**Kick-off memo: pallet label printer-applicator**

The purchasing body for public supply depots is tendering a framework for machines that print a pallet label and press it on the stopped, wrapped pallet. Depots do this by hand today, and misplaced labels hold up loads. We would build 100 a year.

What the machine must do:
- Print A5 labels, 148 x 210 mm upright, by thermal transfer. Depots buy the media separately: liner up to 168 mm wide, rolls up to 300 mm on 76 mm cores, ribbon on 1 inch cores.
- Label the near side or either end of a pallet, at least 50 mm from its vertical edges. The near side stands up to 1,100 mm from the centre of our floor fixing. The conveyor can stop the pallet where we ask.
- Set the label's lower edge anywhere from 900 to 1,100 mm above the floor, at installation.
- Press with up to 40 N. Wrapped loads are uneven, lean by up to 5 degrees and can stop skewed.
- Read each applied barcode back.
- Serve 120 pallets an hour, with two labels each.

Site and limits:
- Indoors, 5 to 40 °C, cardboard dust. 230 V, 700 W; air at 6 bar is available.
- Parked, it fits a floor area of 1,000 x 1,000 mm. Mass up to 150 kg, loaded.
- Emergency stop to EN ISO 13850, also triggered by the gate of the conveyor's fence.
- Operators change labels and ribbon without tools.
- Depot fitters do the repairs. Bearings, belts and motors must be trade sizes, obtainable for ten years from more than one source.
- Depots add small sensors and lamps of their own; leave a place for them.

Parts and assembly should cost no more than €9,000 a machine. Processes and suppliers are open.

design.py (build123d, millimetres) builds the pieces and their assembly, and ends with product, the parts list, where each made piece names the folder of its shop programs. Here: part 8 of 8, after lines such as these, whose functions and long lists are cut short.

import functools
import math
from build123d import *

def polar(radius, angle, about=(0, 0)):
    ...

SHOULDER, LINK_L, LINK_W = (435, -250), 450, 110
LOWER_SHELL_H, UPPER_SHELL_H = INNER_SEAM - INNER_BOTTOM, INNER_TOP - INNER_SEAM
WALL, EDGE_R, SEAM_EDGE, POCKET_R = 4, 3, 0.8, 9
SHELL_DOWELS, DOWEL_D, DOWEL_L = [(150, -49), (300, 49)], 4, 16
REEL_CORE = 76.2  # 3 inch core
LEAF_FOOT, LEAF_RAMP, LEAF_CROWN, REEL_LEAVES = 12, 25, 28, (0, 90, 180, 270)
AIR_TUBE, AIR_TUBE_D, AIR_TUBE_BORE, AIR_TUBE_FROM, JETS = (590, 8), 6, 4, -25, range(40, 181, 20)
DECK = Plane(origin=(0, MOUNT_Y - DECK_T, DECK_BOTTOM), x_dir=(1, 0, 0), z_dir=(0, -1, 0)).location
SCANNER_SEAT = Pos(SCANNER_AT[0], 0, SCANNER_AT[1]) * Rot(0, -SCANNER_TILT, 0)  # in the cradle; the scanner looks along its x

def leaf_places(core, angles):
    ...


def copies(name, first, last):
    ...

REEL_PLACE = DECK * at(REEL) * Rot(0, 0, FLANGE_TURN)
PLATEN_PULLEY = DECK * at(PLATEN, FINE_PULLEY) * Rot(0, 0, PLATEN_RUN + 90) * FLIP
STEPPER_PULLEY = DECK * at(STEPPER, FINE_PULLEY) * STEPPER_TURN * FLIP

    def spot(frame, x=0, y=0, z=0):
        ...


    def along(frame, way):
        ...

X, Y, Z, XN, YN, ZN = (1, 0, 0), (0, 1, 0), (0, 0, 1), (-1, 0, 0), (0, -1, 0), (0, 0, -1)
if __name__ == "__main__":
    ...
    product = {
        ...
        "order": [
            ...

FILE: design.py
            {"group": "bottom hood", "steps": [
                {"put": ["Bottom hood-1"]},
                {"put": ["Air valve-1"], "from": [0, 1, 0], "travel": 60},
                {"put": ["Button screw M3x10-1", "Button screw M3x10-2"], "from": [0, -1, 0], "travel": 22},
                {"put": ["Air inlet-1"], "from": [0, 0, -1], "travel": 60},
                {"put": ["Air inlet nut-1"], "from": [0, 0, 1], "travel": 60},
                {"put": ["Button screw M5x10-1"], "from": [0, 0, -1], "travel": 22},
                {"put": ["Earth lock washer-4"], "from": [0, 0, 1], "travel": 25},
                {"put": ["Earth lug-4"], "from": [0, 0, 1], "travel": 25},
                {"put": ["Nut M5-1"], "from": [0, 0, 1], "travel": 25},
                {"put": ["Main switch-1"], "from": [-1, 0, 0], "travel": 60},
                {"put": ["Sheet grommet-1", "Sheet grommet-2"], "from": [1, 0, 0], "travel": 60},
            ]},
            {"put": ["@bottom hood"], "from": [0, -1, 0], "travel": 200},
            {"put": ["Button screw M4x8-17", "Button screw M4x8-18"], "from": [-1, 0, 0], "travel": 20},
            {"put": ["Button screw M4x8-19", "Button screw M4x8-20"], "from": [1, 0, 0], "travel": 20},
            {"group": "top hood", "steps": [
                {"put": ["Top hood-1"]},
                {"put": ["Button screw M5x10-2"], "from": [-1, 0, 0], "travel": 22},
                {"put": ["Earth lock washer-5"], "from": [1, 0, 0], "travel": 25},
                {"put": ["Earth lug-5"], "from": [1, 0, 0], "travel": 25},
                {"put": ["Nut M5-2"], "from": [1, 0, 0], "travel": 25},
                {"put": ["Stop button-1", "Stop mushroom-1"], "from": [0, 0, 1], "travel": 60},
                {"put": ["Stop button nut-1"], "from": [0, 0, -1], "travel": 60},
                {"put": ["Stop contacts-1"], "from": [0, 0, -1], "travel": 60},
                {"put": ["Reset button-1"], "from": [-1, 0, 0], "travel": 50},
                {"put": ["Reset button nut-1"], "from": [1, 0, 0], "travel": 50},
            ]},
            {"put": ["@top hood"], "from": [0, 0, 1], "travel": 140},
            {"put": ["Button screw M4x8-21", "Button screw M4x8-22"], "from": [-1, 0, 0], "travel": 20},
            {"put": ["Button screw M4x8-23", "Button screw M4x8-24"], "from": [1, 0, 0], "travel": 20},
            {"group": "outer link", "steps": [
                {"put": ["Outer link-1"]},
                {"group": "wrist drive", "steps": [
                    {"put": ["Wrist post-1"]},
                    {"put": ["Wrist motor case-1", "Wrist motor shaft-1"], "from": [0, 0, -1], "travel": 100},
                    {"put": [*copies("Sunk screw M3x12", 1, 4)], "from": [0, 0, 1], "travel": 24},
                ]},
                {"put": ["@wrist drive"], "from": [0, 0, 1], "travel": 80},
                {"put": [*copies("Cap screw M4x16", 1, 4)], "from": [0, 0, -1], "travel": 60},
                {"put": ["Inductive switch-3"], "from": [0, 0, -1], "travel": 70},
                {"put": ["Switch nut-3"], "from": [0, 0, -1], "travel": 60},
                {"put": ["Terminal strip-1"], "from": [0, 0, -1], "travel": 60},
                {"put": ["Cap screw M3x8-1", "Cap screw M3x8-2"], "from": [0, 0, -1], "travel": 50},
                {"put": ["Link grommet-2"], "from": [0, 0, 1], "travel": 60},
                {"put": ["Elbow gland-1"], "from": [0, 0, 1], "travel": 60},
                {"put": ["Link cover-1"], "from": [0, 0, -1], "travel": 60},
                {"put": [*copies("Button screw M3x8", 1, 6)], "from": [0, 0, -1], "travel": 20},
                {"put": ["Wrist seal-1"], "from": [0, 0, 1], "travel": 90},
                {"group": "wrist drum", "steps": [
                    {"put": ["Wrist drum-1"]},
                    {"put": ["Bearing 6810 inner ring-1", "Bearing 6810 outer ring-1"], "from": [0, 0, -1], "travel": 60},
                    {"put": ["Wrist spacer-1"], "from": [0, 0, 1], "travel": 60},
                    {"put": ["Bearing 6810 inner ring-2", "Bearing 6810 outer ring-2"], "from": [0, 0, 1], "travel": 60},
                ]},
                {"put": ["@wrist drum"], "from": [0, 0, 1], "travel": 90},
                {"put": ["Circlip-1"], "from": [0, 0, 1], "travel": 60},
                {"put": ["Dowel-3"], "from": [0, 0, 1], "travel": 30},
                {"put": ["Wrist stop sleeve-1"], "from": [0, 0, 1], "travel": 30},
                {"put": ["Head arm-1"], "from": [0, 0, 1], "travel": 60},
                {"put": [*copies("Cap screw M4x20", 1, 4)], "from": [0, 0, 1], "travel": 55},
                {"put": ["Set screw M5x12-1"], "from": [0, 1, 0], "travel": 55},
                {"group": "pad", "steps": [
                    {"put": ["Guide block-1"]},
                    {"put": ["Ball bush-1", "Ball bush-2"], "from": [-1, 0, 0], "travel": 60},
                    {"put": ["Ball bush-3", "Ball bush-4"], "from": [1, 0, 0], "travel": 60},
                    {"put": ["Pad buffer-1"], "from": [1, 0, 0], "travel": 60},
                    {"put": ["Inductive switch-4"], "from": [0, 0, 1], "travel": 60},
                    {"put": ["Switch nut-4"], "from": [0, 0, 1], "travel": 40},
                    {"put": ["Port plug-3"], "from": [0, -1, 0], "travel": 60},
                    {"put": ["Pad spring-1", "Pad spring-2"], "from": [1, 0, 0], "travel": 60},
                    {"group": "pad carrier", "steps": [
                        {"put": ["Pad carrier-1"]},
                        {"put": ["Contact pin-1"], "from": [-1, 0, 0], "travel": 30},
                        {"put": ["Plunger body-1", "Plunger pin-1"], "from": [-1, 0, 0], "travel": 30},
                        {"put": ["Plunger body-2", "Plunger pin-2"], "from": [-1, 0, 0], "travel": 30},
                        {"put": ["Plunger body-3", "Plunger pin-3"], "from": [-1, 0, 0], "travel": 30},
                        {"put": ["Plunger body-4", "Plunger pin-4"], "from": [-1, 0, 0], "travel": 30},
                    ]},
                    {"put": ["@pad carrier"], "from": [1, 0, 0], "travel": 60},
                    {"put": ["Pad rod-1", "Pad rod-2"], "from": [-1, 0, 0], "travel": 95},
                    {"put": ["Large washer M4-1", "Large washer M4-2"], "from": [-1, 0, 0], "travel": 20},
                    {"put": ["Button screw M4x8-25", "Button screw M4x8-26"], "from": [-1, 0, 0], "travel": 20},
                    {"group": "plenum", "steps": [
                        {"put": ["Plenum-1"]},
                        {"put": ["Fan frame-1", "Fan rotor-1"], "from": [-1, 0, 0], "travel": 60},
                        {"put": ["Fan frame-2", "Fan rotor-2"], "from": [-1, 0, 0], "travel": 60},
                        {"put": [*copies("Cap screw M4x25", 9, 16)], "from": [-1, 0, 0], "travel": 42},
                        {"put": ["Pad face-1"], "from": [1, 0, 0], "travel": 60},
                        {"put": [*copies("Sunk screw M3x12", 5, 10)], "from": [1, 0, 0], "travel": 24},
                        {"put": ["Pad foam-1"], "from": [1, 0, 0], "travel": 30},
                        {"group": "scanner", "steps": [
                            {"put": ["Scanner cradle-1"]},
                            {"put": ["Scanner-1"], "from": along(SCANNER_SEAT, X), "travel": 50},
                            {"put": ["Button screw M3x10-3", "Button screw M3x10-4"], "from": [0, -1, 0], "travel": 22},
                            {"put": ["Scanner shelf-1"], "from": [0, 0, 1], "travel": 60},
                            {"put": ["Tapping screw-1", "Tapping screw-2"], "from": [0, 0, 1], "travel": 25},
                        ]},
                        {"put": ["@scanner"], "from": [0, 0, -1], "travel": 40},
                        {"put": ["Button screw M3x8-7", "Button screw M3x8-8"], "from": [0, 0, -1], "travel": 20},
                    ]},
                    {"put": ["@plenum"], "from": [1, 0, 0], "travel": 60},
                    {"put": ["Yoke plate-1"], "from": [0, -1, 0], "travel": 60},
                    {"put": ["Yoke plate-2"], "from": [0, 1, 0], "travel": 60},
                    {"put": ["Sunk screw M3x10-1", "Sunk screw M3x10-2"], "from": [0, -1, 0], "travel": 22},
                    {"put": ["Sunk screw M3x10-3", "Sunk screw M3x10-4"], "from": [0, 1, 0], "travel": 22},
                    {"put": ["Pad pivot-1"], "from": [0, -1, 0], "travel": 60},
                    {"put": ["Pad pivot-2"], "from": [0, 1, 0], "travel": 60},
                ]},
                {"put": ["@pad"], "from": [1, 0, 0], "travel": 60},
                {"put": [*copies("Cap screw M5x20", 7, 10)], "from": [0, 0, 1], "travel": 55},
                {"put": ["Cable hood-1"], "from": [0, 0, 1], "travel": 60},
                {"put": ["Cap screw M3x12-1", "Cap screw M3x12-2"], "from": [0, 0, 1], "travel": 45},
            ]},
            {"put": ["@outer link"], "from": [0, 0, 1], "travel": 220},
            {"put": [*copies("Cap screw M5x16", 9, 14)], "from": [0, 0, 1], "travel": 70},
            {"put": ["Elbow lid-1"], "from": [0, 0, 1], "travel": 60},
            {"put": ["Button screw M3x8-9", "Button screw M3x8-10"], "from": [0, 0, 1], "travel": 20},
            {"group": "deck", "steps": [
                {"put": ["Carrier plate-1"]},
                {"put": [*copies("Cover post", 1, 3)], "from": [0, 1, 0], "travel": 60},
                {"put": [*copies("Sunk screw M5x20", 19, 21)], "from": [0, -1, 0], "travel": 32},
                {"put": ["Upright-1"], "from": [0, -1, 0], "travel": 60},
                {"put": [*copies("Sunk screw M5x20", 22, 24)], "from": [0, 1, 0], "travel": 32},
                {"put": ["Face plate-1"], "from": [0, -1, 0], "travel": 60},
                {"put": [*copies("Sunk screw M4x12", 1, 4)], "from": [0, -1, 0], "travel": 24},
                {"put": [*copies("Stepper spacer", 1, 4)], "from": [0, 1, 0], "travel": 60},
                {"group": "platen motor", "steps": [
                    {"put": ["Stepper case-1", "Stepper shaft-1"]},
                    {"put": ["Stepper pulley-1"], "from": [0, -1, 0], "travel": 60},
                    {"put": ["Set screw M3x4-2"], "from": along(STEPPER_PULLEY, X), "travel": 16},
                ]},
                {"put": ["@platen motor"], "from": [0, 1, 0], "travel": 60},
                {"put": [*copies("Washer M3", 1, 4)], "from": [0, -1, 0], "travel": 60},
                {"put": [*copies("Cap screw M3x40", 1, 4)], "from": [0, -1, 0], "travel": 52},
                {"put": [*copies("Guide rod", 1, 6)], "from": [0, -1, 0], "travel": 60},
                {"put": [*copies("Sunk screw M5x20", 25, 30)], "from": [0, 1, 0], "travel": 32},
                {"group": "bridge", "steps": [
                    {"put": ["Bridge-1"]},
                    {"put": ["Dowel-4", "Diamond pin-1"], "from": [0, 1, 0], "travel": 20},  # each diamond pin's lands stand across the line to its dowel
                    {"put": ["Dowel-5", "Diamond pin-2"], "from": [0, -1, 0], "travel": 20},
                ]},
                {"put": ["@bridge"], "from": [0, -1, 0], "travel": 220},
                {"group": "platen beam", "steps": [
                    {"put": ["Platen beam-1"]},
                    {"put": ["Dowel-6", "Diamond pin-3"], "from": [0, 1, 0], "travel": 20},
                    {"put": ["Dowel-7", "Diamond pin-4"], "from": [0, -1, 0], "travel": 20},
                ]},
                {"put": ["@platen beam"], "from": [0, -1, 0], "travel": 220},
                {"put": [*copies("Sunk screw M5x20", 31, 35)], "from": [0, 1, 0], "travel": 32},
                {"group": "peel bar", "steps": [
                    {"put": ["Peel bar-1"]},
                    {"put": ["Peel pin-1"], "from": [0, 1, 0], "travel": 20},
                    {"put": ["Peel pin-2"], "from": [0, -1, 0], "travel": 20},
                ]},
                {"put": ["@peel bar"], "from": [0, -1, 0], "travel": 220},
                {"put": ["Sunk screw M4x20-5"], "from": [0, 1, 0], "travel": 32},
                {"put": ["Gap sensor-1"], "from": [0, -1, 0], "travel": 60},
                {"put": ["Sunk screw M3x16-1", "Sunk screw M3x16-2"], "from": [0, 1, 0], "travel": 28},
                {"put": ["Bush 6-1", "Bush 6-2", "Bush 8-1"], "from": [0, -1, 0], "travel": 60},
                {"group": "platen", "steps": [
                    {"put": ["Platen shaft-1"]},
                    {"put": ["Platen sleeve-1"], "from": [0, -1, 0], "travel": 200},
                    {"put": ["Bearing F688 inner ring-1", "Bearing F688 outer ring-1"], "from": [0, 1, 0], "travel": 60},
                    {"put": ["Bearing F688 inner ring-2", "Bearing F688 outer ring-2"], "from": [0, -1, 0], "travel": 60},
                ]},
                {"put": ["@platen"], "from": [0, -1, 0], "travel": 60},
                {"put": ["Cap screw M4x10-5", "Cap screw M4x10-6"], "from": [0, -1, 0], "travel": 22},
                {"group": "nip", "steps": [
                    {"put": ["Inner nip arm-1"]},
                    {"put": ["Nip pin-1"], "from": [0, 1, 0], "travel": 20},
                    {"put": ["Bush 6-3"], "from": [0, -1, 0], "travel": 20},
                    {"put": ["Nut M4-1"], "from": [0, -1, 0], "travel": 20},
                    {"put": ["Cap screw M4x20-5"], "from": [0, -1, 0], "travel": 30},
                    {"put": ["Nip bar-1"], "from": [0, -1, 0], "travel": 40},
                    {"put": ["Sunk screw M4x12-5"], "from": [0, 1, 0], "travel": 24},
                    {"put": ["Nip roller-1"], "from": [0, -1, 0], "travel": 40},
                    {"group": "outer nip arm", "steps": [
                        {"put": ["Outer nip arm-1"]},
                        {"put": ["Nip pin-2"], "from": [0, -1, 0], "travel": 20},
                        {"put": ["Bush 6-4"], "from": [0, 1, 0], "travel": 20},
                    ]},
                    {"put": ["@outer nip arm"], "from": [0, -1, 0], "travel": 30},
                    {"put": ["Sunk screw M4x12-6"], "from": [0, -1, 0], "travel": 24},
                ]},
                {"put": ["@nip"], "path": [[0, -8, 0], [60, 0, 0]]},
                {"put": ["Nut M4-2"], "from": [0, -1, 0], "travel": 30},
                {"put": ["Cap screw M4x30-7"], "from": [0, -1, 0], "travel": 42},
                {"group": "print head", "steps": [
                    {"put": ["Head flap-1"]},
                    {"put": ["Flap pin-1"], "from": [0, 1, 0], "travel": 60},
                    {"put": ["Flap pin-2"], "from": [0, -1, 0], "travel": 60},
                    {"put": ["Lift arm-1"], "from": [0, 1, 0], "travel": 30},
                    {"put": ["Sunk screw M4x20-6"], "from": [0, 1, 0], "travel": 32},
                    {"put": ["Print head-1"], "from": [1, 0, 0], "travel": 60},
                    {"put": [*copies("Cap screw M3x12", 3, 5)], "from": [-1, 0, 0], "travel": 24},
                ]},
                {"put": ["@print head"], "from": [0, -1, 0], "travel": 220},
                {"put": ["Head spring-1", "Head spring-2"], "from": [-1, 0, 0], "travel": 60},  # through the bridge; their plugs load them once the cheeks are on
                {"put": ["Set screw M12x12-1", "Set screw M12x12-2"], "from": [-1, 0, 0], "travel": 30},
                {"group": "lever shaft", "steps": [
                    {"put": ["Lever shaft-1"]},
                    {"put": ["Lever cam-1"], "from": [0, 1, 0], "travel": 30},
                    {"put": ["Cross pin-1"], "from": [1, 0, 0], "travel": 30},
                ]},
                {"put": ["@lever shaft"], "from": [0, -1, 0], "travel": 220},
                {"put": ["Cheek-1"], "from": [0, -1, 0], "travel": 40},
                {"group": "head cheek", "steps": [
                    {"put": ["Head cheek-1"]},
                    {"put": ["Bush 8-2"], "from": [0, 1, 0], "travel": 30},
                ]},
                {"put": ["@head cheek"], "from": [0, -1, 0], "travel": 40},
                {"group": "platen cheek", "steps": [
                    {"put": ["Platen cheek-1"]},
                    {"put": ["Bush 6-5"], "from": [0, 1, 0], "travel": 30},
                ]},
                {"put": ["@platen cheek"], "from": [0, -1, 0], "travel": 40},
                {"put": [*copies("Sunk screw M5x16", 9, 16)], "from": [0, -1, 0], "travel": 28},
                {"put": ["Nip spring-1"], "from": [1, 0, 0], "travel": 50},
                {"put": ["Inductive switch-5"], "from": [0, 1, 0], "travel": 40},
                {"put": ["Switch nut-5"], "from": [0, 1, 0], "travel": 40},
                {"put": ["Sunk screw M4x16-1"], "from": [0, -1, 0], "travel": 28},
                {"put": ["Air tube-1"], "from": [0, -1, 0], "travel": 240},
                {"put": ["Dowel-8"], "from": [0, -1, 0], "travel": 30},
                {"put": ["Platen pulley-1"], "from": [0, 1, 0], "travel": 60},
                {"put": ["Set screw M3x4-1"], "from": along(PLATEN_PULLEY, X), "travel": 16},
                {"put": ["Platen belt-1"], "in_place": "wound"},  # endless: it is laid over the pulleys before the motor's screws are drawn tight
                {"put": ["Air throttle-1"], "from": [0, 1, 0], "travel": 60},
                {"group": "rewind spindle", "steps": [
                    {"put": ["Quill-1"]},
                    {"put": ["Bearing 6001 inner ring-1", "Bearing 6001 outer ring-1"], "from": [0, -1, 0], "travel": 60},
                    {"put": ["Bearing 6001 inner ring-2", "Bearing 6001 outer ring-2"], "from": [0, 1, 0], "travel": 60},
                    {"put": ["Quill shaft-1"], "from": [0, 1, 0], "travel": 130},
                    {"group": "rewind motor", "steps": [
                        {"put": ["Rewind motor case-1", "Rewind motor shaft-1"]},
                        {"put": ["Motor adapter-1"], "from": [0, -1, 0], "travel": 60},
                        {"put": [*copies("Sunk screw M3x12", 11, 14)], "from": [0, -1, 0], "travel": 24},
                    ]},
                    {"put": ["@rewind motor"], "from": [0, 1, 0], "travel": 40},
                    {"put": [*copies("Cap screw M4x16", 5, 7)], "from": [0, 1, 0], "travel": 28},
                    {"put": ["Set screw M4x5-1"], "from": [0, 0, 1], "travel": 35},
                ]},
                {"put": ["@rewind spindle"], "from": [0, 1, 0], "travel": 100},
                {"group": "ribbon take-up spindle", "steps": [
                    {"put": ["Quill-2"]},
                    {"put": ["Bearing 6001 inner ring-3", "Bearing 6001 outer ring-3"], "from": [0, -1, 0], "travel": 60},
                    {"put": ["Bearing 6001 inner ring-4", "Bearing 6001 outer ring-4"], "from": [0, 1, 0], "travel": 60},
                    {"put": ["Takeup shaft-1"], "from": [0, 1, 0], "travel": 130},
                    {"group": "ribbon motor", "steps": [
                        {"put": ["Ribbon motor case-1", "Ribbon motor shaft-1"]},
                        {"put": ["Motor adapter-2"], "from": [0, -1, 0], "travel": 60},
                        {"put": [*copies("Sunk screw M3x12", 15, 18)], "from": [0, -1, 0], "travel": 24},
                    ]},
                    {"put": ["@ribbon motor"], "from": [0, 1, 0], "travel": 40},
                    {"put": [*copies("Cap screw M4x16", 8, 10)], "from": [0, 1, 0], "travel": 28},
                    {"put": ["Set screw M4x5-2"], "from": [0, 0, 1], "travel": 35},
                ]},
                {"put": ["@ribbon take-up spindle"], "from": [0, 1, 0], "travel": 100},
                {"group": "dancer spindle", "steps": [
                    {"put": ["Quill-3"]},
                    {"put": ["Bearing 6001 inner ring-5", "Bearing 6001 outer ring-5"], "from": [0, -1, 0], "travel": 60},
                    {"put": ["Bearing 6001 inner ring-6", "Bearing 6001 outer ring-6"], "from": [0, 1, 0], "travel": 60},
                    {"put": ["Dancer shaft-1"], "from": [0, -1, 0], "travel": 60},
                    {"put": ["Large washer M5-1"], "from": [0, 1, 0], "travel": 30},
                    {"put": ["Button screw M5x12-1"], "from": [0, 1, 0], "travel": 40},
                ]},
                {"put": ["@dancer spindle"], "from": [0, 1, 0], "travel": 100},
                {"put": [*copies("Sunk screw M4x20", 7, 15)], "from": [0, -1, 0], "travel": 32},
                {"put": ["Quill collar-1", "Quill collar-2"], "from": [0, -1, 0], "travel": 110},
                {"put": ["Set screw M5x12-2", "Set screw M5x12-3"], "from": [0, 0, 1], "travel": 24},
                {"put": ["Ribbon axle-1"], "from": [0, -1, 0], "travel": 60},
                {"put": ["Sunk screw M5x20-36"], "from": [0, 1, 0], "travel": 32},
                {"put": ["Ribbon brake-1", "Ribbon brake-2", "Rewind felt-1"], "from": [0, -1, 0], "travel": 100},
                {"group": "supply spool", "steps": [
                    {"put": ["Ribbon spool-1"]},
                    {"put": ["Spool bush-1"], "from": [0, 1, 0], "travel": 20},
                    {"put": ["Spool bush-3"], "from": [0, -1, 0], "travel": 125},
                    {"put": ["Core spring-1"], "from": [0, 0, 1], "travel": 20},
                    {"put": ["Button screw M3x5-1"], "from": [0, 0, 1], "travel": 20},
                ]},
                {"put": ["@supply spool"], "from": [0, -1, 0], "travel": 200},
                {"group": "take-up spool", "steps": [
                    {"put": ["Ribbon spool-2"]},
                    {"put": ["Spool bush-2"], "from": [0, 1, 0], "travel": 20},
                    {"put": ["Spool bush-4"], "from": [0, -1, 0], "travel": 125},
                    {"put": ["Core spring-2"], "from": [0, 0, 1], "travel": 20},
                    {"put": ["Button screw M3x5-2"], "from": [0, 0, 1], "travel": 20},
                ]},
                {"put": ["@take-up spool"], "from": [0, -1, 0], "travel": 200},
                {"group": "mandrel", "steps": [
                    {"put": ["Mandrel-1"]},
                    {"put": ["Mandrel bush-1"], "from": [0, 1, 0], "travel": 25},
                    {"put": ["Mandrel bush-2"], "from": [0, -1, 0], "travel": 160},
                    {"put": ["Rewind disc-1"], "from": [0, 1, 0], "travel": 60},
                    {"put": [*copies("Button screw M4x12", 1, 3)], "from": [0, 1, 0], "travel": 24},
                ]},
                {"put": ["@mandrel"], "from": [0, -1, 0], "travel": 100},
                {"put": ["Spool washer-1", "Spool washer-2", "Mandrel washer-1"], "from": [0, -1, 0], "travel": 140},
                {"put": ["Spool spring-1", "Spool spring-2", "Clutch spring-1"], "from": [0, -1, 0], "travel": 140},
                {"put": ["Washer M10-9"], "from": [0, -1, 0], "travel": 140},
                {"put": ["Spool screw-1", "Spool screw-2", "Mandrel screw-1"], "from": [0, -1, 0], "travel": 160},
                {"put": ["Liner clip-1"], "from": [0, -1, 0], "travel": 210},
                {"put": ["Inductive switch-6"], "from": [0, 1, 0], "travel": 40},
                {"put": ["Switch nut-6"], "from": [0, 1, 0], "travel": 30},
                {"put": ["Cap screw M6x10-1", "Cap screw M6x10-2"], "from": [0, -1, 0], "travel": 22},
                {"put": ["Roller foot-1", "Roller foot-2"], "from": [0, -1, 0], "travel": 60},

                {"group": "dancer", "steps": [
                    {"put": ["Roller axle-1"]},
                    {"put": ["Bearing 6901 inner ring-1", "Bearing 6901 outer ring-1"], "from": [0, 1, 0], "travel": 60},
                    {"put": ["Roller-1"], "from": [0, -1, 0], "travel": 200},
                    {"put": ["Bearing 6901 inner ring-2", "Bearing 6901 outer ring-2"], "from": [0, -1, 0], "travel": 60},
                    {"put": ["Roller knob-1"], "from": [0, -1, 0], "travel": 60},
                    {"put": ["Button screw M6x25-1"], "from": [0, -1, 0], "travel": 37},
                    {"put": ["Dancer arm-1"], "from": [0, 1, 0], "travel": 60},
                    {"put": ["Sunk screw M6x30-1"], "from": [0, 1, 0], "travel": 42},
                ]},
                {"put": ["@dancer"], "from": [0, -1, 0], "travel": 40},
                {"put": ["Set screw M5x6-1"], "from": [0.9272, 0, -0.3746], "travel": 12},
                {"put": ["Spring seat-1"], "from": [0, -1, 0], "travel": 60},
                {"put": ["Sunk screw M4x20-16", "Sunk screw M4x20-17"], "from": [0, 1, 0], "travel": 32},
                {"put": ["Dancer spring-1"], "from": [0, -1, 0], "travel": 60},
                {"group": "liner roller", "steps": [
                    {"put": ["Roller axle-2"]},
                    {"put": ["Bearing 6901 inner ring-3", "Bearing 6901 outer ring-3"], "from": [0, 1, 0], "travel": 60},
                    {"put": ["Roller-2"], "from": [0, -1, 0], "travel": 200},
                    {"put": ["Bearing 6901 inner ring-4", "Bearing 6901 outer ring-4"], "from": [0, -1, 0], "travel": 60},
                    {"put": ["Roller knob-2"], "from": [0, -1, 0], "travel": 60},
                    {"put": ["Button screw M6x25-2"], "from": [0, -1, 0], "travel": 37},
                ]},
                {"put": ["@liner roller"], "from": [0, -1, 0], "travel": 40},
                {"group": "guide roller", "steps": [
                    {"put": ["Roller axle-3"]},
                    {"put": ["Bearing 6901 inner ring-5", "Bearing 6901 outer ring-5"], "from": [0, 1, 0], "travel": 60},
                    {"put": ["Roller-3"], "from": [0, -1, 0], "travel": 200},
                    {"put": ["Bearing 6901 inner ring-6", "Bearing 6901 outer ring-6"], "from": [0, -1, 0], "travel": 60},
                    {"put": ["Roller knob-3"], "from": [0, -1, 0], "travel": 60},
                    {"put": ["Button screw M6x25-3"], "from": [0, -1, 0], "travel": 37},
                ]},
                {"put": ["@guide roller"], "from": [0, -1, 0], "travel": 40},
                {"put": ["Sunk screw M6x40-1", "Sunk screw M6x40-2"], "from": [0, 1, 0], "travel": 52},
                {"group": "reel axle", "steps": [
                    {"put": ["Reel axle-1"]},
                    {"put": ["Bearing 6004 inner ring-1", "Bearing 6004 outer ring-1"], "from": [0, 1, 0], "travel": 60},
                    {"put": ["Reel spacer-1"], "from": [0, 1, 0], "travel": 60},
                ]},
                {"put": ["@reel axle"], "from": [0, -1, 0], "travel": 40},
                {"put": ["Sunk screw M10x30-1"], "from": [0, 1, 0], "travel": 42},
                {"put": ["Spare plug-1"], "from": [0, -1, 0], "travel": 60},
                {"put": ["Plate grommet-1"], "from": [0, -1, 0], "travel": 60},
                {"put": ["Junction box-1"], "from": [0, 1, 0], "travel": 60},
                {"put": [*copies("Cap screw M4x12", 3, 6)], "from": [0, 1, 0], "travel": 100},
                {"put": ["Junction lid-1"], "from": [0, 1, 0], "travel": 60},
                {"put": ["Head converter-1"], "from": [0, 1, 0], "travel": 60},
                {"put": [*copies("Button screw M4x8", 27, 30)], "from": [0, 1, 0], "travel": 55},
                {"put": [*copies("Board spacer", 6, 10)], "from": [0, 1, 0], "travel": 60},
                {"put": ["Printer board-1"], "from": [0, 1, 0], "travel": 60},
                {"put": [*copies("Cap screw M3x16", 6, 10)], "from": [0, 1, 0], "travel": 28},
                {"group": "rear cover", "steps": [
                    {"put": ["Rear cover-1"]},
                    {"put": [*copies("Sheet grommet", 3, 5)], "from": [-1, 0, 0], "travel": 60},
                    {"put": ["Sheet grommet-6"], "from": [0, 0, 1], "travel": 60},
                ]},
                {"put": ["@rear cover"], "from": [0, 1, 0], "travel": 180},
                {"put": [*copies("Button screw M5x12", 2, 4)], "from": [0, 1, 0], "travel": 24},
                {"group": "printer hood", "steps": [
                    {"put": ["Printer hood-1"]},
                    {"put": ["Fixed leaf-1", "Swinging leaf-1"], "from": [0, -1, 0], "travel": 40},
                    {"put": ["Fixed leaf-2", "Swinging leaf-2"], "from": [0, -1, 0], "travel": 40},
                    {"put": [*copies("Button screw M3x8", 15, 18)], "from": [-1, 0, 0], "travel": 20},
                    {"put": [*copies("Nut M3", 1, 4)], "from": [1, 0, 0], "travel": 60},
                ]},
                {"put": ["@printer hood"], "from": [0, -1, 0], "travel": 220},
                {"put": [*copies("Button screw M4x10", 2, 4)], "from": [0, -1, 0], "travel": 220},
                {"put": [*copies("Key board spacer", 1, 4)], "from": [0, -1, 0], "travel": 60},
                {"group": "key board", "steps": [
                    {"put": ["Key board-1"]},
                    {"put": [*copies("Panel key", 1, 3)], "from": [0, -1, 0], "travel": 60},
                    {"put": ["Panel lamp-1"], "from": [0, -1, 0], "travel": 60},
                ]},
                {"put": ["@key board"], "from": [0, -1, 0], "travel": 40},
                {"put": [*copies("Display spacer", 1, 4)], "from": [0, -1, 0], "travel": 60},
                {"put": ["Display-1"], "from": [0, -1, 0], "travel": 60},
                {"put": [*copies("Cap screw M2.5x16", 1, 4)], "from": [0, -1, 0], "travel": 28},
                {"put": ["Panel frame-1"], "from": [0, -1, 0], "travel": 60},
                {"put": ["Panel face-1"], "from": [0, -1, 0], "travel": 60},
                {"put": [*copies("Button screw M3x30", 1, 3)], "from": [0, -1, 0], "travel": 42},
                {"put": ["Sensor bar-1"], "from": [0, -1, 0], "travel": 60},
                {"put": ["Cap screw M3x12-6", "Cap screw M3x12-7"], "from": [0, -1, 0], "travel": 24},
                {"put": ["Photocell-1"], "from": [0, -1, 0], "travel": 60},
                {"put": ["Cap screw M3x20-1", "Cap screw M3x20-2"], "from": [0, -1, 0], "travel": 32},
            ]},
            {"put": ["@deck"], "from": [0, -1, 0], "travel": 420},
            {"put": [*copies("Sunk screw M8x25", 7, 10)], "from": [0, -1, 0], "travel": 37},
            {"put": ["Reel drum-1"], "from": [0, -1, 0], "travel": 230},
            {"put": ["Bearing 6004 inner ring-2", "Bearing 6004 outer ring-2"], "from": [0, -1, 0], "travel": 60},
            {"put": ["Reel circlip-1"], "from": [0, -1, 0], "travel": 60},
            {"put": ["Cross pin-3"], "from": along(REEL_PLACE, X), "travel": 30},
            {"group": "reel brake", "steps": [
                {"put": ["Brake disc-1"]},
                {"put": ["Reel brake-1"], "from": [0, 1, 0], "travel": 20},
            ]},
            {"put": ["@reel brake"], "from": [0, -1, 0], "travel": 40},
            {"put": ["Clutch spring-2"], "from": [0, -1, 0], "travel": 40},
            {"put": ["Brake knob-1"], "from": [0, -1, 0], "travel": 40},
            {"put": ["Button screw M6x20-1"], "from": [0, -1, 0], "travel": 32},
            {"put": ["Reel flange-1"], "from": [0, -1, 0], "travel": 230},
            {"put": [*copies("Sunk screw M3x12", 19, 21)], "from": [0, -1, 0], "travel": 24},
            {"put": ["Core spring-3"], "from": along(REEL_PLACE * leaf_places(REEL_CORE, REEL_LEAVES)[0], Z), "travel": 20},
            {"put": ["Button screw M3x8-11"], "from": along(REEL_PLACE * leaf_places(REEL_CORE, REEL_LEAVES)[0], Z), "travel": 20},
            {"put": ["Core spring-4"], "from": along(REEL_PLACE * leaf_places(REEL_CORE, REEL_LEAVES)[1], Z), "travel": 20},
            {"put": ["Button screw M3x8-12"], "from": along(REEL_PLACE * leaf_places(REEL_CORE, REEL_LEAVES)[1], Z), "travel": 20},
            {"put": ["Core spring-5"], "from": along(REEL_PLACE * leaf_places(REEL_CORE, REEL_LEAVES)[2], Z), "travel": 20},
            {"put": ["Button screw M3x8-13"], "from": along(REEL_PLACE * leaf_places(REEL_CORE, REEL_LEAVES)[2], Z), "travel": 20},
            {"put": ["Core spring-6"], "from": along(REEL_PLACE * leaf_places(REEL_CORE, REEL_LEAVES)[3], Z), "travel": 20},
            {"put": ["Button screw M3x8-14"], "from": along(REEL_PLACE * leaf_places(REEL_CORE, REEL_LEAVES)[3], Z), "travel": 20},
            {"put": ["Label roll-1"], "from": [0, -1, 0], "travel": 230},
            {"group": "outer flange", "steps": [
                {"put": ["Hub lock-1"]},
                {"put": ["Reel flange-2"], "from": [0, 1, 0], "travel": 60},
                {"put": [*copies("Sunk screw M3x12", 22, 24)], "from": [0, 1, 0], "travel": 24},
            ]},
            {"put": ["@outer flange"], "from": [0, -1, 0], "travel": 50},
            {"put": ["Thumb screw-1"], "from": [-0.0872, 0, -0.9962], "travel": 30},
            {"put": ["Liner roll-1"], "from": [0, -1, 0], "travel": 210},
            {"put": ["Ribbon roll-1"], "from": [0, -1, 0], "travel": 200},
            {"put": ["Used ribbon-1"], "from": [0, -1, 0], "travel": 200},
            {"put": ["Ribbon-1"], "in_place": "threaded"},
            {"put": ["Web-1"], "in_place": "threaded"},
            {"group": "door", "steps": [
                {"put": ["Window-1"]},
                {"put": ["Handle-1"], "from": [0, -1, 0], "travel": 60},
                {"put": ["Tapping screw-3", "Tapping screw-4"], "from": [0, 1, 0], "travel": 60},
            ]},
            {"put": ["@door"], "from": [0, -1, 0], "travel": 40},
            {"put": [*copies("Button screw M3x8", 19, 22)], "from": [0, -1, 0], "travel": 24},
            {"put": ["Head lever-1"], "from": [0, -1, 0], "travel": 30},
            {"put": ["Cross pin-2"], "from": [1, 0, 0], "travel": 30},
        ],
        "show": [
            {"move": {"platen": 1200, "reel": 123, "rewind": 360, "mandrel": -200, "ribbon supply": 344, "ribbon take-up": 900, "take-up spool": -454, "dancer roller": -800, "liner roller": -800, "guide roller": -800,
                      "upper fan": 1800, "lower fan": 1800}, "seconds": 1.2, "steady": True},
            {"move": {"shoulder": 8, "elbow": -24, "wrist": 16}, "seconds": 0.5},
            {"move": {"shoulder": 72, "elbow": -83, "wrist": 11}, "seconds": 1.0},
            {"move": {"shoulder": 75, "elbow": -87, "wrist": 12, "pad travel": 10}, "seconds": 0.3},
            {"move": {"shoulder": 40, "elbow": -70, "wrist": 30, "pad travel": 0}, "seconds": 0.6},
            {"move": {"shoulder": 85, "elbow": -140, "wrist": 145}, "seconds": 1.0},
            {"move": {"shoulder": 94, "elbow": -142, "wrist": 138, "pad travel": 10}, "seconds": 0.3},
            {"move": {"shoulder": 8, "elbow": -24, "wrist": 16, "pad travel": 0}, "seconds": 1.2},
            {"move": {"shoulder": 0, "elbow": 0, "wrist": 0}, "seconds": 0.5},
        ],
        "carries": [{"on": ["Reel drum-1"], "newtons": 140}, {"on": ["Mandrel-1"], "newtons": 60}],  # a full roll of labels, and its liner
        # The link's shells keep two round dowels: each shell's pair of holes is reamed in one set-up on the mill, and measured from the seam.
        "tolerances": {name: {"general": "ISO 2768-mK", "datums": [(LINK_L / 2, (LINK_W - WALL) / 2, seam), *[(*dowel, seam + into) for dowel in SHELL_DOWELS]],
                              "features": [{"at": (*dowel, seam + into), "size": "H7", "position": 0.025} for dowel in SHELL_DOWELS]}
                       for name, seam, into in (("Lower shell", LOWER_SHELL_H, -DOWEL_L / 4), ("Upper shell", 0, DOWEL_L / 4))},
        "stands": False,
        "mounted": ["Foot-1"],
        "spec": {"grams": 117000, "volts": 230, "watts": 700, "loads": [{"on": "Pad face-1", "newtons": 40, "way": XN}],
                 "flows": [{"of": "air", "bar": 1, "in": spot(DECK, *AIR_TUBE, AIR_TUBE_FROM - 21), "out": spot(DECK, *polar(2.5, 225, AIR_TUBE), JETS[0]), "bore": 0.9}]},
    }
